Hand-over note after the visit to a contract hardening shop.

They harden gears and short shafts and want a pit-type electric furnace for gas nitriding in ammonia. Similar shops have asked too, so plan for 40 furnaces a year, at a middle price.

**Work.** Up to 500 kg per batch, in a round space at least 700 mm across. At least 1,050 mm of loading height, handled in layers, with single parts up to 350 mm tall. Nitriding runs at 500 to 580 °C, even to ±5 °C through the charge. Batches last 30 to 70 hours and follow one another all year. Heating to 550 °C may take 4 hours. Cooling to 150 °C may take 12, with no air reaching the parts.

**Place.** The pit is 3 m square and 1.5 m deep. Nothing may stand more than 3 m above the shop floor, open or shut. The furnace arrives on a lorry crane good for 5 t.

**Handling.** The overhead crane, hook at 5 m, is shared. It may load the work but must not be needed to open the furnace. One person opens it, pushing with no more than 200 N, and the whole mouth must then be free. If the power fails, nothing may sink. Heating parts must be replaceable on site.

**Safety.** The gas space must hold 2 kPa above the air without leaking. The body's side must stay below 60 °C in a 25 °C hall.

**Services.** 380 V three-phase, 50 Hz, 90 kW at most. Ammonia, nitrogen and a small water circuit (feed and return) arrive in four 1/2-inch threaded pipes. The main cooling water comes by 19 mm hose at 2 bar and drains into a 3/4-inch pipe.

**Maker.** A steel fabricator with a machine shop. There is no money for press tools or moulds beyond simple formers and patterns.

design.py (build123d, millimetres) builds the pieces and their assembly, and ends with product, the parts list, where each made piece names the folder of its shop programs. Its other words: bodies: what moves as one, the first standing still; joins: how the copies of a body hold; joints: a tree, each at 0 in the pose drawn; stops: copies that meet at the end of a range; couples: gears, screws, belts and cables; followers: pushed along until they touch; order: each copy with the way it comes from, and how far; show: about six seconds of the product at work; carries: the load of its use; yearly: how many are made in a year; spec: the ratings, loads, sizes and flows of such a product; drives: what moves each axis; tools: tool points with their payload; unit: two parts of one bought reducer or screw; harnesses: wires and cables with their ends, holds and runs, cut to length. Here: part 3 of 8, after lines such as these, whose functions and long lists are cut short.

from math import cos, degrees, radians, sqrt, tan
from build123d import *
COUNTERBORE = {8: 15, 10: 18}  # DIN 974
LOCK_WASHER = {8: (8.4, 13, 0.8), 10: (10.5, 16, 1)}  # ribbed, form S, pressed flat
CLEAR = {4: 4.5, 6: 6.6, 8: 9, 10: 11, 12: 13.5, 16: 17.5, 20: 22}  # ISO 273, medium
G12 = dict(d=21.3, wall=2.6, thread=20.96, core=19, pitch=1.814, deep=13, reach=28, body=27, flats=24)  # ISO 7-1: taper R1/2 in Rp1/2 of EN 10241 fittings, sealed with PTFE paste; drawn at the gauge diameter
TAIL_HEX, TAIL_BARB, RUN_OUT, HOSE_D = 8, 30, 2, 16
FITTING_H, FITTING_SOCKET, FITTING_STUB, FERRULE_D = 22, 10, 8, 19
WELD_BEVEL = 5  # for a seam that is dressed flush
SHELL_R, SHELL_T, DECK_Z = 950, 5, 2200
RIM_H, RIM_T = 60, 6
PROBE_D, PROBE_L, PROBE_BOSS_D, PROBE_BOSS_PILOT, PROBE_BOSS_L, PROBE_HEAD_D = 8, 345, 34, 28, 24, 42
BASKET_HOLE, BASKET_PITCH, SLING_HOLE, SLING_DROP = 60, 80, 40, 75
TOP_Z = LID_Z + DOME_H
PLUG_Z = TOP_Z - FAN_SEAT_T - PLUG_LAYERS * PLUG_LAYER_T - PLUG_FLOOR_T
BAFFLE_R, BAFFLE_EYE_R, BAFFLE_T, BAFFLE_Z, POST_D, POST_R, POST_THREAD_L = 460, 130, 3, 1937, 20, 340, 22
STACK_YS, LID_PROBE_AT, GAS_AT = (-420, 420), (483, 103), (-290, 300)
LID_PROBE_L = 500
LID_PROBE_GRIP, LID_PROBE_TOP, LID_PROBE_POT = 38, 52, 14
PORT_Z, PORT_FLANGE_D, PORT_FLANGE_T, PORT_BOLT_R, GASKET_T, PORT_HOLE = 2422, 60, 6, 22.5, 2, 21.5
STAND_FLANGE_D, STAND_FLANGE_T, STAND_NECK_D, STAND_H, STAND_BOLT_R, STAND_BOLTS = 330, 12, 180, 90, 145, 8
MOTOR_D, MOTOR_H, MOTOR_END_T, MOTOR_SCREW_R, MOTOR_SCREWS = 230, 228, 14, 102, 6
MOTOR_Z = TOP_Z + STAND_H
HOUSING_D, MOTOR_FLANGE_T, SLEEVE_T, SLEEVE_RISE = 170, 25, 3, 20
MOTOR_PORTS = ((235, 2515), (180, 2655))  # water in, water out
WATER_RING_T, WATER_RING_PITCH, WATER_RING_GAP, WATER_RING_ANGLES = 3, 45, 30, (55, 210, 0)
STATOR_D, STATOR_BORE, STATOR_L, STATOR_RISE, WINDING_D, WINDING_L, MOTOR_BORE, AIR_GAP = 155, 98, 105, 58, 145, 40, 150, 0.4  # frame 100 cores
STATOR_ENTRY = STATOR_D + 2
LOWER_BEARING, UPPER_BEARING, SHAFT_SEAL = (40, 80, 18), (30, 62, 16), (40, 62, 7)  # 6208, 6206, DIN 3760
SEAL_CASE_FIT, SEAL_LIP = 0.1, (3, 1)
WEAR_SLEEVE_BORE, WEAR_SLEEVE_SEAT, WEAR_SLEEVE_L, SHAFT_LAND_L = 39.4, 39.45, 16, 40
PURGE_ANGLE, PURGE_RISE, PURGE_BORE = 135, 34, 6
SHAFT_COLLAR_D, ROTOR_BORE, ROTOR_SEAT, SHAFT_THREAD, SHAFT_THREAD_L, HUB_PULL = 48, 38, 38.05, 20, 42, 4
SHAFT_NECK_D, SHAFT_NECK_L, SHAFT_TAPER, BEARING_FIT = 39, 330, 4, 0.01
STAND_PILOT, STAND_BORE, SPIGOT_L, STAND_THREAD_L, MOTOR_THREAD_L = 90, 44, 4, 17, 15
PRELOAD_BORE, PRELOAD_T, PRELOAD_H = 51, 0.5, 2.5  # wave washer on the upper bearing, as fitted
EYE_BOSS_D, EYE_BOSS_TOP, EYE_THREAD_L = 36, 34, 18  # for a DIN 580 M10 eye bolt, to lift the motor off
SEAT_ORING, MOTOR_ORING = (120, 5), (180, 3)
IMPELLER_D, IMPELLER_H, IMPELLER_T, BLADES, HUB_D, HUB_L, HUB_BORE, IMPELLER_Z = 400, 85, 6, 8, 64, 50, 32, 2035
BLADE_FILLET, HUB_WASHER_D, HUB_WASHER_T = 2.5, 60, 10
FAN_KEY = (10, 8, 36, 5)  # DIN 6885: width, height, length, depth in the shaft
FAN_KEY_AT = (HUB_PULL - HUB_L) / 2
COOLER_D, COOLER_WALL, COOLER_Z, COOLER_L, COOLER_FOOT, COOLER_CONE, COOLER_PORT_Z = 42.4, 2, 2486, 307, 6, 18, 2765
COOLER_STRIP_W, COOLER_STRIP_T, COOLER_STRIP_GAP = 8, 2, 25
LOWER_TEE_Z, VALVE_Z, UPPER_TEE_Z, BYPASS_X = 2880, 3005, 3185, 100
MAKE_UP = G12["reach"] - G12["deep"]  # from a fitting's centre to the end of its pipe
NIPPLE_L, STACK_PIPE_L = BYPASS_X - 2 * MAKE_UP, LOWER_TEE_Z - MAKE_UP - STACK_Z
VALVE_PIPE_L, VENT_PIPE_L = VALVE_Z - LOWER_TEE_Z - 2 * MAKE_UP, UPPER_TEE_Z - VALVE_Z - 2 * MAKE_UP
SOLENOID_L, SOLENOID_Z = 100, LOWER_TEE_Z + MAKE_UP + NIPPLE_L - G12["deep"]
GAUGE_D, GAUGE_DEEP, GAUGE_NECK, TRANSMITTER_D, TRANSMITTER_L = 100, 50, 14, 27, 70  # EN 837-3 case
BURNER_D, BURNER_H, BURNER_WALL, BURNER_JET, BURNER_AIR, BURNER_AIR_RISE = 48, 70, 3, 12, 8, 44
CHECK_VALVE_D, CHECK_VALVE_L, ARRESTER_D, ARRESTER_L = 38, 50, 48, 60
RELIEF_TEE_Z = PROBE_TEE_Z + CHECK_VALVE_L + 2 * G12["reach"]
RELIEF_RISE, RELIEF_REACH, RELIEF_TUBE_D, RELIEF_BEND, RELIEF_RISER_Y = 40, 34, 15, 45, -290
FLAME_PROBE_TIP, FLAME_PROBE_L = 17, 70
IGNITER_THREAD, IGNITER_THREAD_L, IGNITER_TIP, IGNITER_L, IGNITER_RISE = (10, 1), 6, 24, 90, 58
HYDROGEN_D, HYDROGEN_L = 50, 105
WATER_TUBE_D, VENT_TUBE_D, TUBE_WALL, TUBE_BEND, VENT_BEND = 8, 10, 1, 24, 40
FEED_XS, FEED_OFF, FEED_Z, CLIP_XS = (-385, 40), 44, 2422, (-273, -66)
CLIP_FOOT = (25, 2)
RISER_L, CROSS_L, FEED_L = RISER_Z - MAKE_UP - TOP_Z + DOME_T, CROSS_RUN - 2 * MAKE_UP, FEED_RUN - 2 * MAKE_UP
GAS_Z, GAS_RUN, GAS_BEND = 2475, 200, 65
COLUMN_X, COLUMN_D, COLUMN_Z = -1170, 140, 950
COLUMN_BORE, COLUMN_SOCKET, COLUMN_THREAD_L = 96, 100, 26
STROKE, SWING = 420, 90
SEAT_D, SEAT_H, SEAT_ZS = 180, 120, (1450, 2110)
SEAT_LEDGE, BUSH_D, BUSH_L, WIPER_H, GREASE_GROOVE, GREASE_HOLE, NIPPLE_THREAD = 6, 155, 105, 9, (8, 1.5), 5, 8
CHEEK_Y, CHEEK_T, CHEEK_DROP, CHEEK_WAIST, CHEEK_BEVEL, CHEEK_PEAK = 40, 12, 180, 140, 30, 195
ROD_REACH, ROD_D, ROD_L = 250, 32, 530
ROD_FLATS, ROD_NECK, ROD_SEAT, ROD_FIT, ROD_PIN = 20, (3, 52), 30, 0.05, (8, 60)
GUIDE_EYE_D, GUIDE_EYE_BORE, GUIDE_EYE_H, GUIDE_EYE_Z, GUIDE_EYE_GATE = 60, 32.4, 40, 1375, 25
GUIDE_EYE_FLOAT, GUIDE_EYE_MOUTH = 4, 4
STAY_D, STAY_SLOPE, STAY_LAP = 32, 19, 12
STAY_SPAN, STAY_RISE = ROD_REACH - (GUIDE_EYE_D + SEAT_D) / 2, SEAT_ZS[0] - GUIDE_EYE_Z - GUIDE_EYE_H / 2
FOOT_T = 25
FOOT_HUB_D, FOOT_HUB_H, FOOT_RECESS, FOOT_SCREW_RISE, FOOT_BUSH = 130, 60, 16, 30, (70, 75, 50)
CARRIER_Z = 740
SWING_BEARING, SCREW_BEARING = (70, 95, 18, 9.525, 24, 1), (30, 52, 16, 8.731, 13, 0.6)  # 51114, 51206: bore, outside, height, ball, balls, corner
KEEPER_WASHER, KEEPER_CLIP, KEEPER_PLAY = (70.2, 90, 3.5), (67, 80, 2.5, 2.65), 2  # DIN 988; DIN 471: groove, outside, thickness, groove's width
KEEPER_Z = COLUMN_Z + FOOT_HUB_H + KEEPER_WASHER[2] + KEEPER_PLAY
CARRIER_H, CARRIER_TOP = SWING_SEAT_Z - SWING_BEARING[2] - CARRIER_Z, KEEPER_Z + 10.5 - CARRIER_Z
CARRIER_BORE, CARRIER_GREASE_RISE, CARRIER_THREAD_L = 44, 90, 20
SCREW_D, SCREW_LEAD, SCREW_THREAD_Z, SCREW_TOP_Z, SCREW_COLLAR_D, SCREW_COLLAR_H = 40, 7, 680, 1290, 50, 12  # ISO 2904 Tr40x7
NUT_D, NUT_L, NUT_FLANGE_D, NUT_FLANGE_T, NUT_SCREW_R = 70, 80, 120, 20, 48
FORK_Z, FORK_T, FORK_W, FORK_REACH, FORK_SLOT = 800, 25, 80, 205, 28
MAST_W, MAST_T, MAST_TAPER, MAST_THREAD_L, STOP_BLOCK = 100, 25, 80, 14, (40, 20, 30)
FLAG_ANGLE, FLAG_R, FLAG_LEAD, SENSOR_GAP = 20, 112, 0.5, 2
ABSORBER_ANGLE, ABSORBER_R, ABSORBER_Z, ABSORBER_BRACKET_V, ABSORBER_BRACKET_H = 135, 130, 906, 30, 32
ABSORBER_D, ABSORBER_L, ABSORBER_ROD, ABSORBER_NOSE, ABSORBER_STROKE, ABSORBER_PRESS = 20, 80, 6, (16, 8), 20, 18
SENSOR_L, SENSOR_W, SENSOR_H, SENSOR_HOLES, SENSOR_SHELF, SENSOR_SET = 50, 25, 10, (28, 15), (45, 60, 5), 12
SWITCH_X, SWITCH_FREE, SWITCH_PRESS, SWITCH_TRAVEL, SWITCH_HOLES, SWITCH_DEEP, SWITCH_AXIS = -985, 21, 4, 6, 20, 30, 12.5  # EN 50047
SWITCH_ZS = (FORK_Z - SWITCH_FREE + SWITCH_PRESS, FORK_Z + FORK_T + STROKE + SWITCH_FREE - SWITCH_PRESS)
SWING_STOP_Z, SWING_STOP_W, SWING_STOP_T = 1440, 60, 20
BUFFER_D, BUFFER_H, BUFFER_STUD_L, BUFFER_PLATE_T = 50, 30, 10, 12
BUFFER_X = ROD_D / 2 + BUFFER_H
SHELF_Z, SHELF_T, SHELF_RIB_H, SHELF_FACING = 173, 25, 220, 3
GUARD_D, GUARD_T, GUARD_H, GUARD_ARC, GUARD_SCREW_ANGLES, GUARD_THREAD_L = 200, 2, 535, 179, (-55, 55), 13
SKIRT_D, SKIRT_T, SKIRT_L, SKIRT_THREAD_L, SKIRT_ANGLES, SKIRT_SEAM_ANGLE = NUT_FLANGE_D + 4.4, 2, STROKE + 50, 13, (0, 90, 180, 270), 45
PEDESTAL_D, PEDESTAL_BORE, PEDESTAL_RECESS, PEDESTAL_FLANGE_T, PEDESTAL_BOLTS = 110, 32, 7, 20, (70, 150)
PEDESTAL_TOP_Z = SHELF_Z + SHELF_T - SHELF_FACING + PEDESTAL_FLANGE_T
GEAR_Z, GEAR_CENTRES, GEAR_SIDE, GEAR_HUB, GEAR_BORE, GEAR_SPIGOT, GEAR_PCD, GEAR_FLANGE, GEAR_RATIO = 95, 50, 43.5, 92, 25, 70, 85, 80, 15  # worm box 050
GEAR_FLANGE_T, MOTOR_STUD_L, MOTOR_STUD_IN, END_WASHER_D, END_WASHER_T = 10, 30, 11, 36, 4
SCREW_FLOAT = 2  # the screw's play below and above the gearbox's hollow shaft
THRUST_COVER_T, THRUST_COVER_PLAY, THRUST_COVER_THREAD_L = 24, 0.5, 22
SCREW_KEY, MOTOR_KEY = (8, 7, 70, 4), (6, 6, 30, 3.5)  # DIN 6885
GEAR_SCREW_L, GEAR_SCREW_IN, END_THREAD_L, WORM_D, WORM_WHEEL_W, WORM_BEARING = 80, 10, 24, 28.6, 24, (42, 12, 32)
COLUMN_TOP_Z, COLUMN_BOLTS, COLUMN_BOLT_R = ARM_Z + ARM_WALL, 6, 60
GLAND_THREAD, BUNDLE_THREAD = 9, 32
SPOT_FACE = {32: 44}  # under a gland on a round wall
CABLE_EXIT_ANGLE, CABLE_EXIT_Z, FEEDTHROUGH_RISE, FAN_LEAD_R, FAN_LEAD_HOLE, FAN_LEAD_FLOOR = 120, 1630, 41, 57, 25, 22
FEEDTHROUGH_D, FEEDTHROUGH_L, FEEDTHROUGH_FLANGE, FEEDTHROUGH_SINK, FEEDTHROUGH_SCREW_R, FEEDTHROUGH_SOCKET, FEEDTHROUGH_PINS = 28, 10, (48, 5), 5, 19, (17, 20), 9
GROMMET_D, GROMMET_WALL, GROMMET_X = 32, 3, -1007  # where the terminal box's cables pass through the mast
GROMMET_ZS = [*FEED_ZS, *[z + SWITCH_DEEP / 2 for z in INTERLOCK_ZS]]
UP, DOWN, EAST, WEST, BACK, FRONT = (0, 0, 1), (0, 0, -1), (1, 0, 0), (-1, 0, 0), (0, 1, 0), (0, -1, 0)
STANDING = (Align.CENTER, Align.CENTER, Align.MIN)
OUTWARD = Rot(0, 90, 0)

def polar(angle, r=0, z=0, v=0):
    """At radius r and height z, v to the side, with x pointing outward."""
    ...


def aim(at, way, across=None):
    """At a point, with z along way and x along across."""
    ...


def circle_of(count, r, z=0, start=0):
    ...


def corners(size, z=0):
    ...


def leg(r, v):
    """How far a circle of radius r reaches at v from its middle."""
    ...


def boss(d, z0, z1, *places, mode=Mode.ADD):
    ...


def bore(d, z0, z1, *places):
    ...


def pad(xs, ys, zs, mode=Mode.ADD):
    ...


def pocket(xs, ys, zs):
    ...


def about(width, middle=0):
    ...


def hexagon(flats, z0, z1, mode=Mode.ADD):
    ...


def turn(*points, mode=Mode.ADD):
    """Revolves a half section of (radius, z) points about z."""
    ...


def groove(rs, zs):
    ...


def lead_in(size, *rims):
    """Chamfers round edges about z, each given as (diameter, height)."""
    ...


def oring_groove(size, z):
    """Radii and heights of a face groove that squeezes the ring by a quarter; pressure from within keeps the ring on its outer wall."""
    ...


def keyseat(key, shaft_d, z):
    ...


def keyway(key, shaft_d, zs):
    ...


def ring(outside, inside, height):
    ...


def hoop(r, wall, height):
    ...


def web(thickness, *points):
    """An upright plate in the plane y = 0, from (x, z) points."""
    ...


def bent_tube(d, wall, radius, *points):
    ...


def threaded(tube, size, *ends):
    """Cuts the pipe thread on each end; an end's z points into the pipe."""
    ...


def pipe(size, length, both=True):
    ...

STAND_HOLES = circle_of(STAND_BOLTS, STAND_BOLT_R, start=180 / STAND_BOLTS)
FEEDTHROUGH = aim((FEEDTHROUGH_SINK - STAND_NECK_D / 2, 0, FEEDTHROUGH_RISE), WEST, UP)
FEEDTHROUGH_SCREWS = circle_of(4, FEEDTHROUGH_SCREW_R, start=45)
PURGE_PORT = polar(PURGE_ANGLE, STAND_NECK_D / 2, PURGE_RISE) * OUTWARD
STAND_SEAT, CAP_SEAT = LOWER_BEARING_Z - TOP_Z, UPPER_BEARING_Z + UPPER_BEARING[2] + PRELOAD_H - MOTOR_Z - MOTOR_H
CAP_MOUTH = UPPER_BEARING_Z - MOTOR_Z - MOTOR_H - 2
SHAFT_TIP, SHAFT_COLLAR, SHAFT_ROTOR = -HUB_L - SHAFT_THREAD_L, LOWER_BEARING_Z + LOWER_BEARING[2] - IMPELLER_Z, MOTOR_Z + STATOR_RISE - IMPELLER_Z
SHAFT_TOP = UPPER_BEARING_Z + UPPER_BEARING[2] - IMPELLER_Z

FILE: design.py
def make_fan_stand():
    """Nitrogen enters between seal and bearing, and keeps the retort's gas out of the motor. The bearing slides into an H7 seat."""
    under, top = STAND_H - MOTOR_END_T, STAND_H + SPIGOT_L
    pilot, spigot, seat = STAND_PILOT - 0.1, MOTOR_BORE - 0.1, LOWER_BEARING[1]
    seat_top = STAND_SEAT + LOWER_BEARING[2] + 2
    with BuildPart() as part:
        boss(pilot, -SPIGOT_L, 0)
        boss(STAND_FLANGE_D, 0, STAND_FLANGE_T)
        boss(STAND_NECK_D, 0, under)
        boss(MOTOR_D, under, STAND_H)
        boss(spigot, STAND_H, top)
        bore(STAND_BORE, 0, STAND_H)
        bore(SHAFT_SEAL[1], -SPIGOT_L, SHAFT_SEAL[2])
        bore(LOWER_BEARING[1] - 10, STAND_SEAT - 8, STAND_SEAT)
        bore(seat, STAND_SEAT, top)
        turn((0, seat_top), (seat / 2, seat_top), (seat / 2 + 1, seat_top + 3), (seat / 2 + 1, top), (0, top), mode=Mode.SUBTRACT)
        lead_in(1, (pilot, -SPIGOT_L), (SHAFT_SEAL[1], -SPIGOT_L), (spigot, top))
        bore(CLEAR[10], 0, STAND_FLANGE_T, *STAND_HOLES)
        bore(CLEAR[8], under, STAND_H, *circle_of(MOTOR_SCREWS, MOTOR_SCREW_R))
        bore(FAN_LEAD_HOLE, FAN_LEAD_FLOOR, top, Pos(-FAN_LEAD_R, 0))
        bore(FEEDTHROUGH_D, FEEDTHROUGH.position.X + FAN_LEAD_R, 0, FEEDTHROUGH)
        bore(FEEDTHROUGH_FLANGE[0] + 2, 0, FEEDTHROUGH_SINK + 1, FEEDTHROUGH)
        bore(4, -FEEDTHROUGH_L, 0, *[FEEDTHROUGH * place for place in FEEDTHROUGH_SCREWS])
        bore(G12["thread"], -G12["deep"] - RUN_OUT, 1, PURGE_PORT)
        bore(PURGE_BORE, -STAND_NECK_D / 2, 0, PURGE_PORT)
    return part.part


def make_motor_housing():
    with BuildPart() as part:
        add(ring(HOUSING_D, MOTOR_BORE, MOTOR_H))
        bore(STATOR_D - 0.08, STATOR_RISE, MOTOR_H)
        bore(STATOR_ENTRY, STATOR_RISE + STATOR_L, MOTOR_H)
        lead_in(0.5, (STATOR_D - 0.08, STATOR_RISE + STATOR_L))
        lead_in(1, (MOTOR_BORE, 0), (STATOR_ENTRY, MOTOR_H))
    return part.part


def make_motor_flange():
    """z = 0 is the sealing face; the sleeve sits on the step at its back."""
    spigot = MOTOR_D - 2 * SLEEVE_T - 0.2
    with BuildPart() as part:
        boss(MOTOR_D, 0, SLEEVE_RISE)
        boss(spigot, 0, MOTOR_FLANGE_T)
        bore(HOUSING_D + 0.2, 0, MOTOR_FLANGE_T)
        lead_in(1, (spigot, MOTOR_FLANGE_T), (HOUSING_D + 0.2, MOTOR_FLANGE_T))
        groove(*oring_groove(MOTOR_ORING, 0))
        bore(8, 0, MOTOR_THREAD_L, *circle_of(MOTOR_SCREWS, MOTOR_SCREW_R))
    return part.part


def make_water_ring():
    """The water rises through its gap and runs round the housing to the next ring's."""
    with BuildPart() as part:
        with BuildSketch():
            Circle(MOTOR_D / 2 - SLEEVE_T - 0.5)
            Circle(HOUSING_D / 2 + 0.1, mode=Mode.SUBTRACT)
            Rectangle(MOTOR_D, WATER_RING_GAP, align=(Align.MIN, Align.CENTER), mode=Mode.SUBTRACT)
        extrude(amount=WATER_RING_T / 2, both=True)
    return part.part


def make_motor_sleeve():
    with BuildPart() as part:
        add(hoop(MOTOR_D / 2, SLEEVE_T, MOTOR_H - 2 * SLEEVE_RISE))
        bore(G12["body"], HOUSING_D / 2, MOTOR_D, *[polar(angle, z=z - MOTOR_Z - SLEEVE_RISE) * OUTWARD for angle, z in MOTOR_PORTS])
    return part.part


def make_motor_cap():
    with BuildPart() as part:
        boss(MOTOR_D, 0, MOTOR_END_T)
        boss(STATOR_ENTRY - 0.1, -SPIGOT_L, 0)
        boss(UPPER_BEARING[1] + 18, CAP_MOUTH, 0)
        boss(EYE_BOSS_D, 0, EYE_BOSS_TOP)
        bore(UPPER_BEARING[1], CAP_MOUTH, CAP_SEAT)
        bore(PRELOAD_BORE - 1, CAP_MOUTH, CAP_SEAT + 2)
        lead_in(1, (UPPER_BEARING[1], CAP_MOUTH), (STATOR_ENTRY - 0.1, -SPIGOT_L), (MOTOR_D, MOTOR_END_T), (EYE_BOSS_D, EYE_BOSS_TOP))
        bore(10, EYE_BOSS_TOP - EYE_THREAD_L, EYE_BOSS_TOP)
        bore(CLEAR[8], 0, MOTOR_END_T, *circle_of(MOTOR_SCREWS, MOTOR_SCREW_R))
    return part.part


def make_wave_washer():
    """It presses the upper bearing's outer ring down, so that the shaft is held both ways and can grow."""
    outside = UPPER_BEARING[1] - 1
    crest = PRELOAD_H - PRELOAD_T + 0.2
    wave = [(k * 0.26 * outside, crest * (k % 2)) for k in range(-2, 3)]
    with BuildPart() as part:
        with BuildSketch(Plane.XZ):
            with BuildLine():
                for t in (0, PRELOAD_T):
                    Spline(*[(x, z + t) for x, z in wave], tangents=[(1, 0), (1, 0)])
                for x, z in (wave[0], wave[-1]):
                    Line((x, z), (x, z + PRELOAD_T))
            make_face()
        extrude(amount=outside, both=True)
        boss(outside, -1, 2 * PRELOAD_H, mode=Mode.INTERSECT)
        bore(PRELOAD_BORE, -1, 2 * PRELOAD_H)
    return part.part


def make_fan_stator():
    with BuildPart() as part:
        boss(STATOR_D, 0, STATOR_L)
        boss(WINDING_D, -WINDING_L, STATOR_L + WINDING_L)
        bore(STATOR_BORE, -WINDING_L, STATOR_L + WINDING_L)
        ends = part.edges().group_by(Axis.Z)
        fillet(ends[0] + ends[-1], 9)
    return part.part


def make_fan_rotor():
    return ring(STATOR_BORE - 2 * AIR_GAP, ROTOR_BORE, STATOR_L)


def make_shaft_seal():
    """The case is oversize and is pressed in; only the lip touches the shaft."""
    shaft, outside, width = SHAFT_SEAL
    with BuildPart() as part:
        boss(outside + SEAL_CASE_FIT, 0, width)
        bore(shaft, 0, width)
        bore(shaft + 2 * SEAL_LIP[0], SEAL_LIP[1], width)
    return part.part


def make_wear_sleeve():
    """The seal's hard track; it goes on after the bearing."""
    return ring(SHAFT_SEAL[0], WEAR_SLEEVE_BORE, WEAR_SLEEVE_L)


def make_fan_shaft(stock=0):
    """z = 0 is the shoulder that the impeller is drawn against. stock stays on the seats until they are ground."""
    hub, lower, rotor, upper = HUB_BORE - 0.02, LOWER_BEARING[0] + BEARING_FIT + stock, ROTOR_SEAT + stock, UPPER_BEARING[0] + BEARING_FIT + stock
    land, land_top = WEAR_SLEEVE_SEAT + stock, SHAFT_NECK_L + SHAFT_LAND_L
    with BuildPart() as part:
        boss(SHAFT_THREAD, SHAFT_TIP, 0)
        boss(hub, HUB_PULL - HUB_L, 0)
        turn((0, 0), (SHAFT_NECK_D / 2, 0), (SHAFT_NECK_D / 2, SHAFT_NECK_L), (land / 2, SHAFT_NECK_L + SHAFT_TAPER * (land - SHAFT_NECK_D)), (land / 2, land_top + SHAFT_TAPER * stock),
             (lower / 2, land_top + SHAFT_TAPER * (lower - WEAR_SLEEVE_SEAT)), (lower / 2, SHAFT_COLLAR), (0, SHAFT_COLLAR))
        boss(SHAFT_COLLAR_D, SHAFT_COLLAR, SHAFT_ROTOR)
        boss(rotor, SHAFT_ROTOR, SHAFT_ROTOR + STATOR_L)
        boss(ROTOR_BORE - 1, SHAFT_ROTOR, SHAFT_TOP - UPPER_BEARING[2])
        boss(upper, SHAFT_ROTOR, SHAFT_TOP)
        lead_in(2, (SHAFT_THREAD, SHAFT_TIP))
        lead_in(1, (hub, HUB_PULL - HUB_L))
        lead_in(1 + stock / 2, (upper, SHAFT_TOP))
        keyseat(FAN_KEY, HUB_BORE, FAN_KEY_AT)
    return part.part


def make_impeller():
    blade = web(IMPELLER_T, (HUB_D / 2 - 2, 0), (HUB_D / 2 - 2, -HUB_L / 2), (BAFFLE_EYE_R, -IMPELLER_H), (IMPELLER_D / 2 - 1, -IMPELLER_H), (IMPELLER_D / 2 - 1, 0))
    with BuildPart() as part:
        boss(IMPELLER_D, -IMPELLER_T, 0)
        boss(HUB_D, -HUB_L, 0)
        with PolarLocations(0, BLADES, 180 / BLADES):
            add(blade)
        roots = part.edges().filter_by(GeomType.LINE).filter_by_position(Axis.Z, -IMPELLER_T - 0.1, 0.1 - IMPELLER_T).filter_by(lambda edge: edge.length > HUB_D)
        heels = part.edges().filter_by_position(Axis.Z, 1 - HUB_L, -1).filter_by(lambda edge: (edge @ 0.5).cross(Vector(UP)).length < HUB_D / 2 + 0.1)
        fillet(roots + heels, BLADE_FILLET)
        bore(HUB_BORE, -HUB_L, 0)
        keyway(FAN_KEY, HUB_BORE, (-HUB_L, 0))
    return part.part


def make_impeller_washer():
    return ring(HUB_WASHER_D, SHAFT_THREAD + 1, HUB_WASHER_T)


# ---- Pipework on the lid
def make_port_tube():
    return hoop(G12["d"] / 2, G12["wall"], PORT_Z - PLUG_Z)


def port_disc(inside, t):
    with BuildPart() as part:
        add(ring(PORT_FLANGE_D, inside, t))
        bore(CLEAR[6], 0, t, *circle_of(4, PORT_BOLT_R, start=45))
    return part.part


def make_port_flange():
    return port_disc(PORT_HOLE, PORT_FLANGE_T)


def make_port_gasket():
    return port_disc(17, GASKET_T)


def make_probe_fitting():
    with BuildPart() as part:
        add(port_disc(PROBE_D, PORT_FLANGE_T))
        boss(LID_PROBE_POT, 0, LID_PROBE_GRIP)
        hexagon(17, LID_PROBE_GRIP - 12, LID_PROBE_GRIP)
        bore(PROBE_D, 0, LID_PROBE_GRIP)
    return part.part


def make_lid_thermocouple():
    """It is drawn out of its fitting and up through the arm's top plate."""
    with BuildPart() as part:
        boss(PROBE_D, -LID_PROBE_L, LID_PROBE_GRIP)
        boss(LID_PROBE_POT, LID_PROBE_GRIP, LID_PROBE_TOP)
    return part.part


def make_stack_pipe():
    return pipe(G12, STACK_PIPE_L, both=False)


def make_cooler_tube():
    with BuildPart() as part:
        add(hoop(COOLER_D / 2, COOLER_WALL, COOLER_L), rotation=(0, 0, 180))
        bore(WATER_TUBE_D - 2 * TUBE_WALL, 0, COOLER_D, *[aim((0, 0, COOLER_PORT_Z - COOLER_Z), way) for way in (EAST, BACK)])
    return part.part


def make_cooler_strip():
    """Two part the cooler's water space, so that the water runs down one side and up the other."""
    with BuildPart() as part:
        pad((0, COOLER_STRIP_W), about(COOLER_STRIP_T), (COOLER_STRIP_GAP, COOLER_L))
    return part.part


def make_cooler_foot():
    return ring(COOLER_D, PORT_HOLE, COOLER_FOOT)


def make_cooler_cone():
    with BuildPart() as part:
        turn((PORT_HOLE / 2, 0), (COOLER_D / 2, 0), (COOLER_D / 2, 5), (PORT_HOLE / 2 + 3, COOLER_CONE), (PORT_HOLE / 2, COOLER_CONE))
    return part.part


def make_nipple():
    return pipe(G12, NIPPLE_L)


def make_valve_pipe():
    return pipe(G12, VALVE_PIPE_L)


def make_vent_pipe():
    return pipe(G12, VENT_PIPE_L)


def make_riser_pipe():
    return pipe(G12, RISER_L, both=False)


def make_cross_pipe():
    return pipe(G12, CROSS_L)


def make_feed_pipe():
    return pipe(G12, FEED_L)


def make_gas_pipe():
    tip = (GAS_RUN, 0, GAS_Z - PLUG_Z)
    return threaded(bent_tube(G12["d"], G12["wall"], GAS_BEND, (0, 0, 0), (0, 0, tip[2]), tip), G12, aim(tip, WEST))


def make_pipe_clip():
    along = aim((0, 0, FEED_Z - TOP_Z), EAST)
    with BuildPart() as part:
        boss(CLIP_FOOT[0], 0, CLIP_FOOT[1])
        boss(8, 0, FEED_Z - TOP_Z)
        boss(G12["d"] + 4, *about(12), along)
        bore(G12["d"], *about(12), along)
    return part.part


TUBE_SEAT = FITTING_H - FITTING_SOCKET
COOLER_TUBE_Z = FEED_Z + G12["reach"] + TUBE_SEAT
VENT_TUBE_Z = SOLENOID_Z + SOLENOID_L + TUBE_SEAT
COOLER_RISE, LINK_HALF, VENT_RISE = COOLER_PORT_Z - COOLER_TUBE_Z, STACK_YS[1] - COOLER_D / 2, UPPER_TEE_Z - VENT_TUBE_Z
COOLER_FEED_RUN = [(0, 0, 0), (0, 0, 80), (56, -20, 90), (92, -FEED_OFF, COOLER_RISE), (COOLER_D / 2 - FEED_XS[1], -FEED_OFF, COOLER_RISE)]
LINK_END = LINK_HALF - FITTING_STUB - TUBE_SEAT
COOLER_LINK_RUN = [(0, -LINK_END, 0), (0, 60 - LINK_HALF, 0), (-75, 190 - LINK_HALF, -20), (-75, LINK_HALF - 190, -20), (0, LINK_HALF - 60, 0), (0, LINK_END, 0)]
VENT_RUN = [(0, 0, 0), (0, 0, 28), (22, 0, VENT_RISE), (G12["reach"] + TUBE_SEAT - BYPASS_X, 0, VENT_RISE)]
RELIEF_OUTLET = aim((0, -RELIEF_REACH, RELIEF_RISE), FRONT)
RELIEF_TUBE_RISE = RELIEF_TEE_Z - SOLENOID_Z - RELIEF_RISE
RELIEF_RUN = [(0, STACK_YS[1] - RELIEF_REACH - TUBE_SEAT, 0), (0, RELIEF_RISER_Y, 0), (0, RELIEF_RISER_Y, RELIEF_TUBE_RISE), (0, STACK_YS[0] + G12["reach"] + TUBE_SEAT, RELIEF_TUBE_RISE)]


def make_cooler_feed_tube():
    return bent_tube(WATER_TUBE_D, TUBE_WALL, TUBE_BEND, *COOLER_FEED_RUN)


def make_cooler_link_tube():
    """It crosses the arm above the fan motor, and comes off at its two fittings."""
    return bent_tube(WATER_TUBE_D, TUBE_WALL, TUBE_BEND, *COOLER_LINK_RUN)


def make_vent_tube():
    return bent_tube(VENT_TUBE_D, TUBE_WALL, VENT_BEND, *VENT_RUN)


def make_relief_tube():
    """It leads what the relief valve lets go to the burner, past the exhaust's valves."""
    return bent_tube(RELIEF_TUBE_D, TUBE_WALL, RELIEF_BEND, *RELIEF_RUN)


def inline_body(d, length):
    """A barrel with a hexagon and a male thread at each end."""
    with BuildPart() as part:
        boss(d, TAIL_HEX, length - TAIL_HEX)
        chamfer(part.edges().filter_by(GeomType.CIRCLE), 2)
        hexagon(G12["body"], 0, length)
        boss(G12["thread"], -G12["deep"], length + G12["deep"])
        bore(14, -G12["deep"], length + G12["deep"])
    return part.part


def make_check_valve():
    """It holds the retort above the air's pressure, and lets no air back in."""
    return inline_body(CHECK_VALVE_D, CHECK_VALVE_L)


def make_flame_arrester():
    return inline_body(ARRESTER_D, ARRESTER_L)


BURNER_HOLES = [place * OUTWARD for place in circle_of(4, BURNER_D / 2, BURNER_AIR_RISE, 45)]
IGNITER_HOLE, FLAME_PROBE_HOLE = (polar(angle, BURNER_D / 2, IGNITER_RISE) * OUTWARD for angle in (90, 180))


def make_burner_tip():
    neck = G12["body"] / 2
    with BuildPart() as part:
        turn((0, 0), (neck, 0), (neck, 20), (BURNER_D / 2, 32), (BURNER_D / 2, BURNER_H), (0, BURNER_H))
        bore(G12["thread"], 0, G12["deep"] + 3)
        bore(G12["core"], 0, G12["deep"] + 8)
        bore(BURNER_JET, 0, BURNER_H)
        bore(BURNER_D - 2 * BURNER_WALL, BURNER_H / 2, BURNER_H)
        lead_in(1, (2 * neck, 0), (BURNER_D, BURNER_H))
        bore(BURNER_AIR, *about(4 * BURNER_WALL), *BURNER_HOLES)
        bore(IGNITER_THREAD[0], *about(4 * BURNER_WALL), IGNITER_HOLE, FLAME_PROBE_HOLE)
    return part.part


def make_igniter():
    """Its tip glows over the jet for as long as ammonia flows."""
    with BuildPart() as part:
        boss(5, -IGNITER_TIP, 0)
        fillet(part.edges().sort_by(Axis.Z)[0], 2)
        boss(IGNITER_THREAD[0], -IGNITER_THREAD_L, 0)
        hexagon(14, 0, 8)
        boss(11, 0, IGNITER_L)
    return part.part


def make_flame_probe():
    with BuildPart() as part:
        boss(3, -FLAME_PROBE_TIP, 0)
        boss(IGNITER_THREAD[0], -IGNITER_THREAD_L, 0)
        hexagon(14, 0, 8)
        boss(PROBE_D, 0, FLAME_PROBE_L)
    return part.part


def make_vent_valve_body():
    """The pipe runs along z, the stem along x."""
    with BuildPart() as part:
        boss(30, *about(30))
        for zs in ((-G12["reach"], -14), (14, G12["reach"])):
            hexagon(G12["body"] - 1, *zs)
        boss(14, 0, 26, OUTWARD)
        bore(14, *about(2 * G12["reach"]))
        bore(G12["thread"], MAKE_UP, G12["reach"], Location(), aim((0, 0, 0), DOWN))
        Sphere(11.6, mode=Mode.SUBTRACT)
        bore(7.2, 0, 26, OUTWARD)
    return part.part


def make_vent_valve_lever():
    with BuildPart() as part:
        Sphere(11.5)
        boss(7, 0, 33, OUTWARD)
        bore(14, *about(30), aim((0, 0, 0), BACK))
        pad((26.2, 29.2), (-75, 8), about(14))
    return part.part


def make_exhaust_valve():
    with BuildPart() as part:
        pad((-16, 42), (-62, -15), (20, 92))  # coil and its cover
        fillet(part.edges().filter_by(Axis.Y), 5)
        boss(36, 62, 65, aim((13, 0, 58), FRONT))
        bore(28, 63, 65, aim((13, 0, 58), FRONT))
        boss(14, 63, 70, aim((13, 0, 58), FRONT))
        for x in (20, 27, 34):  # ribs under the coil
            pad(about(3, x), (-28, -15), (8, 20))
        pad((0, 52), about(30), (8, 88))
        boss(24, 52, 64, aim((0, 0, 70), EAST))
        hexagon(32, 0, SOLENOID_L)
        bore(12, 0, SOLENOID_L)
        bore(G12["thread"], 0, G12["deep"], Location(), aim((0, 0, SOLENOID_L), DOWN))
    return part.part


def make_relief_valve():
    with BuildPart() as part:
        hexagon(G12["body"], 0, 16)
        turn((0, 16), (19, 16), (19, 55), (9, 64), (9, 72), (13, 72), (13, 82), (0, 82))
        bore(G12["thread"], 0, G12["deep"])
        bore(14, 0, 26)
        boss(G12["body"], -RELIEF_REACH, 0, RELIEF_OUTLET)
        bore(G12["thread"], -G12["deep"], 0, RELIEF_OUTLET)
        bore(14, 5 - RELIEF_REACH, 0, RELIEF_OUTLET)
    return part.part


def make_pressure_gauge():
    front = GAUGE_NECK + GAUGE_DEEP
    with BuildPart() as part:
        boss(GAUGE_D - 2, GAUGE_NECK, front)
        boss(GAUGE_D, front - 16, front)  # bayonet ring
        ends = part.edges().filter_by(GeomType.CIRCLE).group_by(Axis.Z)
        fillet(ends[0] + ends[-1], 3)
        bore(GAUGE_D - 12, front - 3, front)  # window
        hexagon(G12["flats"], 0, GAUGE_NECK)
        boss(G12["thread"], -G12["deep"], 0)
        bore(4, -G12["deep"], 0)
    return part.part


def make_pressure_transmitter():
    with BuildPart() as part:
        boss(TRANSMITTER_D, 0, TRANSMITTER_L - 12)
        chamfer(part.edges().sort_by(Axis.Z)[-1], 2)
        boss(12, 0, TRANSMITTER_L)  # M12 socket
        hexagon(TRANSMITTER_D + 3, 0, 12)
        boss(G12["thread"], -G12["deep"], 0)
        bore(4, -G12["deep"], 0)
    return part.part


def make_hydrogen_probe():
    """The hydrogen in the spent gas tells how much of the ammonia has cracked."""
    with BuildPart() as part:
        boss(HYDROGEN_D, GAUGE_NECK, HYDROGEN_L - 12)
        chamfer(part.edges().filter_by(GeomType.CIRCLE), 3)
        boss(12, 0, HYDROGEN_L)  # M12 socket
        hexagon(G12["body"], 0, GAUGE_NECK)
        boss(G12["thread"], -G12["deep"], 0)
        bore(12, -G12["deep"], 0)
    return part.part


# ---- Column and lift; origins lie on the column's axis
SHELL_GAP = -COLUMN_X - leg(SHELL_R, CHEEK_Y)
CHEEK_ROOT = leg(SEAT_D / 2, CHEEK_Y)


def make_guide_seat():
    with BuildPart() as part:
        add(ring(SEAT_D, COLUMN_D + 6, SEAT_H))
        bore(BUSH_D, SEAT_LEDGE, SEAT_H)
        lead_in(1.5, (BUSH_D, SEAT_H))
        bore(NIPPLE_THREAD, 0, SEAT_D, aim((0, 0, SEAT_H / 2), BACK))
    return part.part


def make_seat_bush():
    outside, inside, feed = BUSH_D + 0.09, COLUMN_D + 0.2, SEAT_H / 2 - SEAT_LEDGE
    with BuildPart() as part:
        add(ring(outside, inside, BUSH_L))
        lead_in(1.5, (outside, 0), (inside, 0), (inside, BUSH_L))
        groove((COLUMN_D / 2, COLUMN_D / 2 + GREASE_GROOVE[1]), about(GREASE_GROOVE[0], feed))
        bore(GREASE_HOLE, 0, SEAT_D, aim((0, 0, feed), BACK))
    return part.part


def make_wiper():
    lip, case = COLUMN_D / 2, BUSH_D / 2
    with BuildPart() as part:
        turn((lip + 1.5, 0), (case, 0), (case, WIPER_H), (case - 2, WIPER_H), (case - 3, WIPER_H / 2), (lip + 1, WIPER_H), (lip, WIPER_H), (lip + 1.5, WIPER_H / 2))
    return part.part


def make_grease_nipple():
    with BuildPart() as part:
        boss(NIPPLE_THREAD, -6, 0)
        hexagon(9, 0, 4)
        turn((0, 4), (2.2, 4), (2.2, 6.5), (3.25, 8), (2, 10.5), (0, 10.5))
    return part.part


def make_lower_cheek():
    return web(CHEEK_T, (CHEEK_ROOT, 0), (SHELL_GAP, -SEAT_H / 2), (SHELL_GAP, 1.5 * SEAT_H), (CHEEK_ROOT, SEAT_H))


def make_upper_cheek():
    rim = DECK_Z - RIM_H - SEAT_ZS[1]
    return web(CHEEK_T, (CHEEK_ROOT, 0), (CHEEK_WAIST, -CHEEK_BEVEL), (CHEEK_WAIST, -CHEEK_DROP), (SHELL_GAP, -CHEEK_DROP), (SHELL_GAP, rim),
               (SHELL_GAP - RIM_T, rim), (SHELL_GAP - RIM_T, CHEEK_PEAK), (CHEEK_WAIST, SEAT_H), (CHEEK_ROOT, SEAT_H))


FOOT_SCREWS = [polar(angle, z=FOOT_SCREW_RISE) * OUTWARD for angle in (0, 120)]
ROD_PIN_WAY = aim((0, 0, -FOOT_T / 2), BACK)
FOOT_SCREW_SEAT = COLUMN_D / 2 - 12
CABLE_EXIT = polar(CABLE_EXIT_ANGLE, COLUMN_D / 2 - 3, CABLE_EXIT_Z - COLUMN_Z) * OUTWARD


def make_column():
    length = COLUMN_TOP_Z - COLUMN_Z
    with BuildPart() as part:
        add(ring(COLUMN_D, COLUMN_BORE, length))
        bore(COLUMN_SOCKET, 0, FOOT_HUB_H + 2)
        lead_in(1.5, (COLUMN_D, 0), (COLUMN_D, length), (COLUMN_SOCKET, 0))
        bore(12, length - COLUMN_THREAD_L, length, *circle_of(COLUMN_BOLTS, COLUMN_BOLT_R))
        bore(10.2, 0, COLUMN_D, *FOOT_SCREWS)
        bore(COUNTERBORE[10], FOOT_SCREW_SEAT, COLUMN_D, *FOOT_SCREWS)
        bore(BUNDLE_THREAD, -COLUMN_D / 4, 0, CABLE_EXIT)
        bore(SPOT_FACE[BUNDLE_THREAD], 0, 5, CABLE_EXIT)
    return part.part

def make_foot_arm():
    with BuildPart() as part:
        with BuildSketch():
            # The flag, which lies before the home sensor whenever the lid is swung off the retort
            Polygon((0, 0), *[tuple(polar(angle, 2 * FLAG_R).position)[:2] for angle in (FLAG_ANGLE + FLAG_LEAD, FLAG_ANGLE + SWING / 2, ABSORBER_ANGLE - 5)], align=None)
            Circle(FLAG_R, mode=Mode.INTERSECT)
            Circle(SEAT_D / 2)
            Polygon((0, -SEAT_D / 3), (0, SEAT_D / 3), (-ROD_REACH, ROD_D), (-ROD_REACH, -ROD_D), align=None)
            with Locations((-ROD_REACH, 0)):
                Circle(ROD_D)
            with Locations(polar(ABSORBER_ANGLE)):  # it carries the block that meets the shock absorber
                Rectangle(ABSORBER_R + STOP_BLOCK[0] / 2, STOP_BLOCK[1], align=(Align.MIN, Align.MAX))
        extrude(amount=FOOT_T)
        bore(FOOT_HUB_D + 0.2, 0, FOOT_T)
        bore(ROD_SEAT, 0, FOOT_T, Pos(-ROD_REACH, 0))
        bore(ROD_PIN[0], *about(3 * ROD_D), Pos(-ROD_REACH, 0, FOOT_T) * ROD_PIN_WAY)
    return part.part


def make_foot_hub():
    spigot, recess = COLUMN_SOCKET - 0.1, SWING_BEARING[1] + 0.5
    with BuildPart() as part:
        boss(spigot, 0, FOOT_HUB_H)
        boss(FOOT_HUB_D, -FOOT_T, 0)
        bore(recess, -FOOT_T, FOOT_RECESS - FOOT_T)
        bore(FOOT_BUSH[1], -FOOT_T, FOOT_HUB_H)
        lead_in(2, (spigot, FOOT_HUB_H))
        lead_in(WELD_BEVEL, (FOOT_HUB_D, 0), (FOOT_HUB_D, -FOOT_T))
        lead_in(1, (recess, -FOOT_T), (FOOT_BUSH[1], FOOT_RECESS - FOOT_T))
        bore(10, 0, COLUMN_D, *FOOT_SCREWS)
    return part.part


def make_foot_bush():
    return ring(FOOT_BUSH[1], FOOT_BUSH[0] + 0.1, FOOT_BUSH[2])


def make_guide_rod(stock=0):
    """Its flats come level with the eye's gate at the top of the stroke, and let the lid swing. stock stays on the seat until it is ground."""
    seat = ROD_SEAT + ROD_FIT + stock
    with BuildPart() as part:
        boss(ROD_D, 0, ROD_L)
        fillet(part.edges().sort_by(Axis.Z)[-1], 12)
        boss(seat, -FOOT_T, 0)
        lead_in(1 + stock / 2, (seat, -FOOT_T))
        bore(ROD_PIN[0], *about(ROD_D), ROD_PIN_WAY)
        for side in (-1, 1):
            pocket(about(ROD_D, side * (ROD_D + ROD_FLATS) / 2), about(ROD_D), ROD_NECK)
    return part.part


def make_guide_rod_pin():
    with BuildPart() as part:
        boss(ROD_PIN[0], 0, ROD_PIN[1])
    return part.part


def make_guide_eye():
    """It holds the rod against swinging only, and leaves it free toward and away from the column."""
    with BuildPart() as part:
        add(ring(GUIDE_EYE_D, GUIDE_EYE_BORE, GUIDE_EYE_H))
        lead_in(1.5, (GUIDE_EYE_D, 0), (GUIDE_EYE_D, GUIDE_EYE_H), (GUIDE_EYE_BORE, 0))
        lead_in(GUIDE_EYE_MOUTH, (GUIDE_EYE_BORE, GUIDE_EYE_H))
        with BuildSketch():
            SlotCenterToCenter(GUIDE_EYE_FLOAT, GUIDE_EYE_BORE)
        extrude(amount=GUIDE_EYE_H, mode=Mode.SUBTRACT)
        pocket(about(GUIDE_EYE_GATE), (0, GUIDE_EYE_D), (0, GUIDE_EYE_H))
    return part.part


def make_eye_stay():
    """From the side of the eye up to the lower seat, whose edge sits in its notch."""
    with BuildPart() as part:
        boss(STAY_D, -STAY_D, 2 * STAY_SPAN, Rot(0, 90 - STAY_SLOPE, 0))
        pad((0, STAY_SPAN + STAY_LAP), about(2 * STAY_D), about(2 * STAY_SPAN), Mode.INTERSECT)
        pocket((STAY_SPAN, 2 * STAY_SPAN), about(2 * STAY_D), (STAY_RISE, STAY_SPAN))
    return part.part


KEEPER_GROOVE = (KEEPER_CLIP[0] / 2, SWING_BEARING[0] / 2 + 1), (KEEPER_Z - CARRIER_Z, KEEPER_Z - CARRIER_Z + KEEPER_CLIP[3])


def make_nut_carrier():
    """The column turns on its spigot; grease reaches the screw just above the nut."""
    with BuildPart() as part:
        boss(SEAT_D, 0, CARRIER_H)
        boss(SWING_BEARING[0], CARRIER_H, CARRIER_TOP)
        groove(*KEEPER_GROOVE)
        bore(CARRIER_BORE, 0, CARRIER_TOP)
        bore(NUT_D, 0, NUT_L + 1)
        lead_in(2, (SEAT_D, 0), (SEAT_D, CARRIER_H), (SWING_BEARING[0], CARRIER_TOP), (NUT_D, 0))
        bore(10, 0, CARRIER_THREAD_L, *circle_of(4, NUT_SCREW_R, start=45))
        for d, start in ((NIPPLE_THREAD - 1, 0), (NIPPLE_THREAD, SEAT_D / 2 - 10)):
            bore(d, start, SEAT_D, aim((0, 0, CARRIER_GREASE_RISE), BACK))
    return part.part


def make_keeper_washer():
    inside, outside, t = KEEPER_WASHER
    return ring(outside, inside, t)


def make_keeper_clip():
    """It ties the carrier to the column's foot, so that the nut cannot run down from under a lid that is held up."""
    inside, outside, t, _ = KEEPER_CLIP
    with BuildPart() as part:
        add(ring(outside, inside, t))
        pocket((0, outside), about(2 * t), (0, t))
    return part.part


def make_absorber_bracket():
    with BuildPart() as part:
        pad((leg(SEAT_D / 2, ABSORBER_BRACKET_V) - ABSORBER_R, ABSORBER_D), about(ABSORBER_BRACKET_H), (0, CHEEK_T))
        bore(ABSORBER_D, 0, CHEEK_T)
    return part.part


ABSORBER_FRONT = ABSORBER_NOSE[1] + ABSORBER_STROKE - ABSORBER_PRESS


def make_absorber_body():
    """It brakes the swing's last 8 degrees, before the guide rod meets its eye."""
    with BuildPart() as part:
        boss(ABSORBER_D, ABSORBER_FRONT, ABSORBER_FRONT + ABSORBER_L)
        bore(ABSORBER_ROD + 0.1, ABSORBER_FRONT, ABSORBER_FRONT + 2.5 * ABSORBER_STROKE)
    return part.part


def make_absorber_rod():
    with BuildPart() as part:
        boss(ABSORBER_NOSE[0], 0, ABSORBER_NOSE[1])
        fillet(part.edges().sort_by(Axis.Z)[0], 4)
        boss(ABSORBER_ROD, 0, ABSORBER_NOSE[1] + 2.5 * ABSORBER_STROKE)
    return part.part


MAST_EDGE = -COLUMN_X - SHELL_R - MAST_W
FORK_ROOT = MAST_EDGE - 3


def make_torque_fork():
    with BuildPart() as part:
        pad((0, FORK_REACH), about(FORK_W), (0, FORK_T))
        bore(SEAT_D, 0, FORK_T, Rot(0, 0, 90))
        pocket((FORK_ROOT, FORK_REACH), about(FORK_SLOT), (0, FORK_T))
        bore(FORK_SLOT, 0, FORK_T, Pos(FORK_ROOT, 0))
    return part.part


SKIRT_SCREWS = [polar(angle, z=-NUT_FLANGE_T / 2) * OUTWARD for angle in SKIRT_ANGLES]


def make_lift_nut():
    body = NUT_D - 0.05
    with BuildPart() as part:
        boss(NUT_FLANGE_D, -NUT_FLANGE_T, 0)
        boss(body, 0, NUT_L)
        bore(SCREW_D, -NUT_FLANGE_T, NUT_L)
        lead_in(1.5, (body, NUT_L), (NUT_FLANGE_D, -NUT_FLANGE_T))
        bore(CLEAR[10], -NUT_FLANGE_T, 0, *circle_of(4, NUT_SCREW_R, start=45))
        bore(6, NUT_FLANGE_D / 2 - SKIRT_THREAD_L, NUT_FLANGE_D, *SKIRT_SCREWS)
    return part.part


def make_screw_skirt():
    """It hangs from the lift nut inside the guard, and covers the screw as the lid rises."""
    with BuildPart() as part:
        boss(SKIRT_D, -SKIRT_L, 0, polar(SKIRT_SEAM_ANGLE))
        bore(SKIRT_D - 2 * SKIRT_T, -SKIRT_L, 0, polar(SKIRT_SEAM_ANGLE))
        bore(CLEAR[6], 0, SKIRT_D, *SKIRT_SCREWS)
    return part.part


SCREW_FOOT, SCREW_TIP = GEAR_Z - GEAR_HUB / 2 - SCREW_FLOAT - PEDESTAL_TOP_Z, SCREW_TOP_Z - PEDESTAL_TOP_Z
SCREW_SHOULDER = GEAR_Z + GEAR_HUB / 2 + SCREW_FLOAT - PEDESTAL_TOP_Z


def make_lift_screw():
    """z = 0 is the underside of the collar, which stands on the thrust bearing; the journal floats in the gearbox."""
    gear, journal = GEAR_Z - PEDESTAL_TOP_Z, GEAR_BORE - 0.02
    with BuildPart() as part:
        boss(SCREW_D, 0, SCREW_TIP)
        boss(SCREW_COLLAR_D, 0, SCREW_COLLAR_H)
        boss(SCREW_BEARING[0], SCREW_SHOULDER, 0)
        boss(journal, SCREW_FOOT, 0)
        lead_in(4, (SCREW_D, SCREW_TIP))
        lead_in(1, (journal, SCREW_FOOT), (SCREW_BEARING[0], SCREW_SHOULDER), (SCREW_COLLAR_D, SCREW_COLLAR_H))
        keyseat(SCREW_KEY, GEAR_BORE, gear)
        bore(10, SCREW_FOOT, SCREW_FOOT + END_THREAD_L)
    return part.part


def make_end_washer():
    return ring(END_WASHER_D, CLEAR[10], END_WASHER_T)


MAST_SCREWS = [aim((x - COLUMN_X, MAST_T / 2, z), BACK) for z in SWITCH_ZS for x in about(SWITCH_HOLES, SWITCH_X)]


def make_lift_mast():
    """It carries the lid's 7 kN m from the guide seats to the drive shelf and the rim band, past the thin shell, and guides the torque fork."""
    back, foot, rim, nose = MAST_EDGE + MAST_W, SHELF_Z + SHELF_T, DECK_Z - RIM_H, SEAT_D / 2
    low, high = SEAT_ZS
    with BuildPart() as part:
        with BuildSketch(Plane.XZ):
            Polygon((MAST_EDGE, foot), (back, foot), (back, rim), (back - RIM_T, rim), (back - RIM_T, high + SEAT_H), (nose, high + SEAT_H), (nose, high),
                    (CHEEK_WAIST, high - CHEEK_BEVEL), (CHEEK_WAIST, high - CHEEK_DROP), (MAST_EDGE, high - CHEEK_DROP - MAST_TAPER),
                    (MAST_EDGE, low + SEAT_H + CHEEK_BEVEL), (nose, low + SEAT_H), (nose, low), (MAST_EDGE, low - CHEEK_BEVEL), align=None)
            with Locations(*[(GROMMET_X - COLUMN_X, z) for z in GROMMET_ZS]):
                Circle(GROMMET_D / 2, mode=Mode.SUBTRACT)
            with Locations(((nose + back) / 2, high + SEAT_H / 2)):
                Circle(SLING_HOLE / 2, mode=Mode.SUBTRACT)
        extrude(amount=MAST_T / 2, both=True)
        bore(4, -MAST_THREAD_L, 0, *MAST_SCREWS)
    return part.part


SENSOR = polar(FLAG_ANGLE, FLAG_R + SENSOR_GAP)
SENSOR_SCREWS = [Pos(SENSOR_HOLES[0], v) for v in about(SENSOR_HOLES[1])]


def make_sensor_shelf():
    """The sensor is set along the slot, to switch while the eye's mouth still catches the guide rod."""
    wide, deep, t = SENSOR_SHELF
    with BuildPart() as part:
        pad((MAST_EDGE, MAST_EDGE + wide), (MAST_T / 2, MAST_T / 2 + deep), (-t, 0))
        with BuildSketch():
            with Locations(SENSOR * Pos(SENSOR_HOLES[0], 0)):
                SlotCenterToCenter(SENSOR_HOLES[1] + SENSOR_SET, CLEAR[4], rotation=90)
        extrude(amount=-t, mode=Mode.SUBTRACT)
    return part.part


def make_home_sensor():
    """It looks toward -x, and breaks the lowering circuit while the flag is before it: at every height at which the lid can swing."""
    with BuildPart() as part:
        pad((0, SENSOR_L), about(SENSOR_W), (0, SENSOR_H))
        fillet(part.edges().filter_by(Axis.Z), 2)
        bore(4.3, 0, SENSOR_H, *SENSOR_SCREWS)
    return part.part


def make_stop_block():
    with BuildPart() as part:
        Box(*STOP_BLOCK, align=STANDING)
    return part.part


def make_swing_stop():
    with BuildPart() as part:
        pad((BUFFER_X + BUFFER_PLATE_T, -COLUMN_X / 2), about(SWING_STOP_W), (0, SWING_STOP_T))
        bore(2 * SHELL_R, 0, SWING_STOP_T, Pos(-COLUMN_X, -ROD_REACH))
    return part.part


def make_buffer_plate():
    with BuildPart() as part:
        pad(about(SWING_STOP_W), about(SWING_STOP_W), (-BUFFER_PLATE_T, 0))
        bore(10, -BUFFER_PLATE_T, 0)
    return part.part


def make_swing_buffer():
    """The guide rod runs against it at the end of the swing."""
    with BuildPart() as part:
        boss(BUFFER_D, 0, BUFFER_H)
        fillet(part.edges().sort_by(Axis.Z)[-1], 3)
        boss(10, -BUFFER_STUD_L, 0)
    return part.part


def make_switch_body():
    with BuildPart() as part:
        pad(about(31), (-55, 12), (0, SWITCH_DEEP))
        fillet(part.edges().filter_by(Axis.Z), 2)
        bore(4.3, 0, SWITCH_DEEP, *[Pos(x, 0) for x in about(SWITCH_HOLES)])
        bore(20, -55, -46, aim((0, 0, SWITCH_DEEP / 2), BACK))
        bore(8.2, -3, 12, aim((0, 0, SWITCH_AXIS), BACK))
    return part.part


def make_switch_plunger():
    with BuildPart() as part:
        boss(8, 4, SWITCH_FREE, aim((0, 0, SWITCH_AXIS), BACK))
    return part.part


SHELF_STEP = GUARD_D / 2 + 2


def make_drive_shelf():
    """The pedestal's seat is faced and tapped after welding, square to the bored guide seats."""
    r = GUARD_D / 2
    with BuildPart() as part:
        with BuildSketch():
            Circle(r)
            Polygon((0, -r), (r, -r), (SHELL_GAP + 5, -0.75 * r), (SHELL_GAP + 5, 0.75 * r), (r, r), (0, r), align=None)
            with Locations((-COLUMN_X, 0)):
                Circle(SHELL_R, mode=Mode.SUBTRACT)
            with Locations((-r / 2, 0)):
                SlotCenterToCenter(r, PEDESTAL_D + 2, mode=Mode.SUBTRACT)
        extrude(amount=SHELF_T)
        pocket((-r, SHELF_STEP), about(2 * GUARD_D), (SHELF_T - SHELF_FACING, SHELF_T))
        bore(10, 0, SHELF_T, *corners(PEDESTAL_BOLTS))
    return part.part


def make_shelf_rib():
    toe = GUARD_D / 2 + 5
    return web(CHEEK_T, (toe, 0), (SHELL_GAP, 0), (SHELL_GAP, SHELF_RIB_H), (SHELL_GAP - 20, SHELF_RIB_H), (toe, 20))


GUARD_SCREWS = [polar(angle + half, z=-PEDESTAL_FLANGE_T / 2) * OUTWARD for half in (0, 180) for angle in GUARD_SCREW_ANGLES]
PEDESTAL_FOOT = GEAR_Z + GEAR_SIDE - PEDESTAL_TOP_Z
GEAR_SCREW_SEAT = PEDESTAL_FOOT + GEAR_SCREW_L - GEAR_SCREW_IN - LOCK_WASHER[8][2]
THRUST_COVER_SCREWS = circle_of(4, GEAR_PCD / 2)


def make_screw_pedestal():
    """z = 0 is its top; the gearbox hangs on its underside."""
    seat, register = SCREW_BEARING[1] + 0.5, GEAR_SPIGOT + 0.05
    with BuildPart() as part:
        boss(GUARD_D - 2 * GUARD_T, -PEDESTAL_FLANGE_T, 0)
        boss(PEDESTAL_D, PEDESTAL_FOOT, 0)
        bore(PEDESTAL_BORE, PEDESTAL_FOOT, 0)
        bore(seat, -SCREW_BEARING[2], 0)
        bore(register, PEDESTAL_FOOT, PEDESTAL_FOOT + PEDESTAL_RECESS)  # worm box 050 side face
        lead_in(0.5, (seat, 0), (register, PEDESTAL_FOOT), (PEDESTAL_D, PEDESTAL_FOOT))
        bore(CLEAR[8], PEDESTAL_FOOT, 0, *circle_of(4, GEAR_PCD / 2, start=45))
        bore(COUNTERBORE[8], GEAR_SCREW_SEAT, 0, *circle_of(4, GEAR_PCD / 2, start=45))
        bore(CLEAR[10], -PEDESTAL_FLANGE_T, 0, *corners(PEDESTAL_BOLTS))
        bore(8, -THRUST_COVER_THREAD_L, 0, *THRUST_COVER_SCREWS)
        bore(6, GUARD_D / 2 - GUARD_T - GUARD_THREAD_L, GUARD_D / 2, *GUARD_SCREWS)
    return part.part
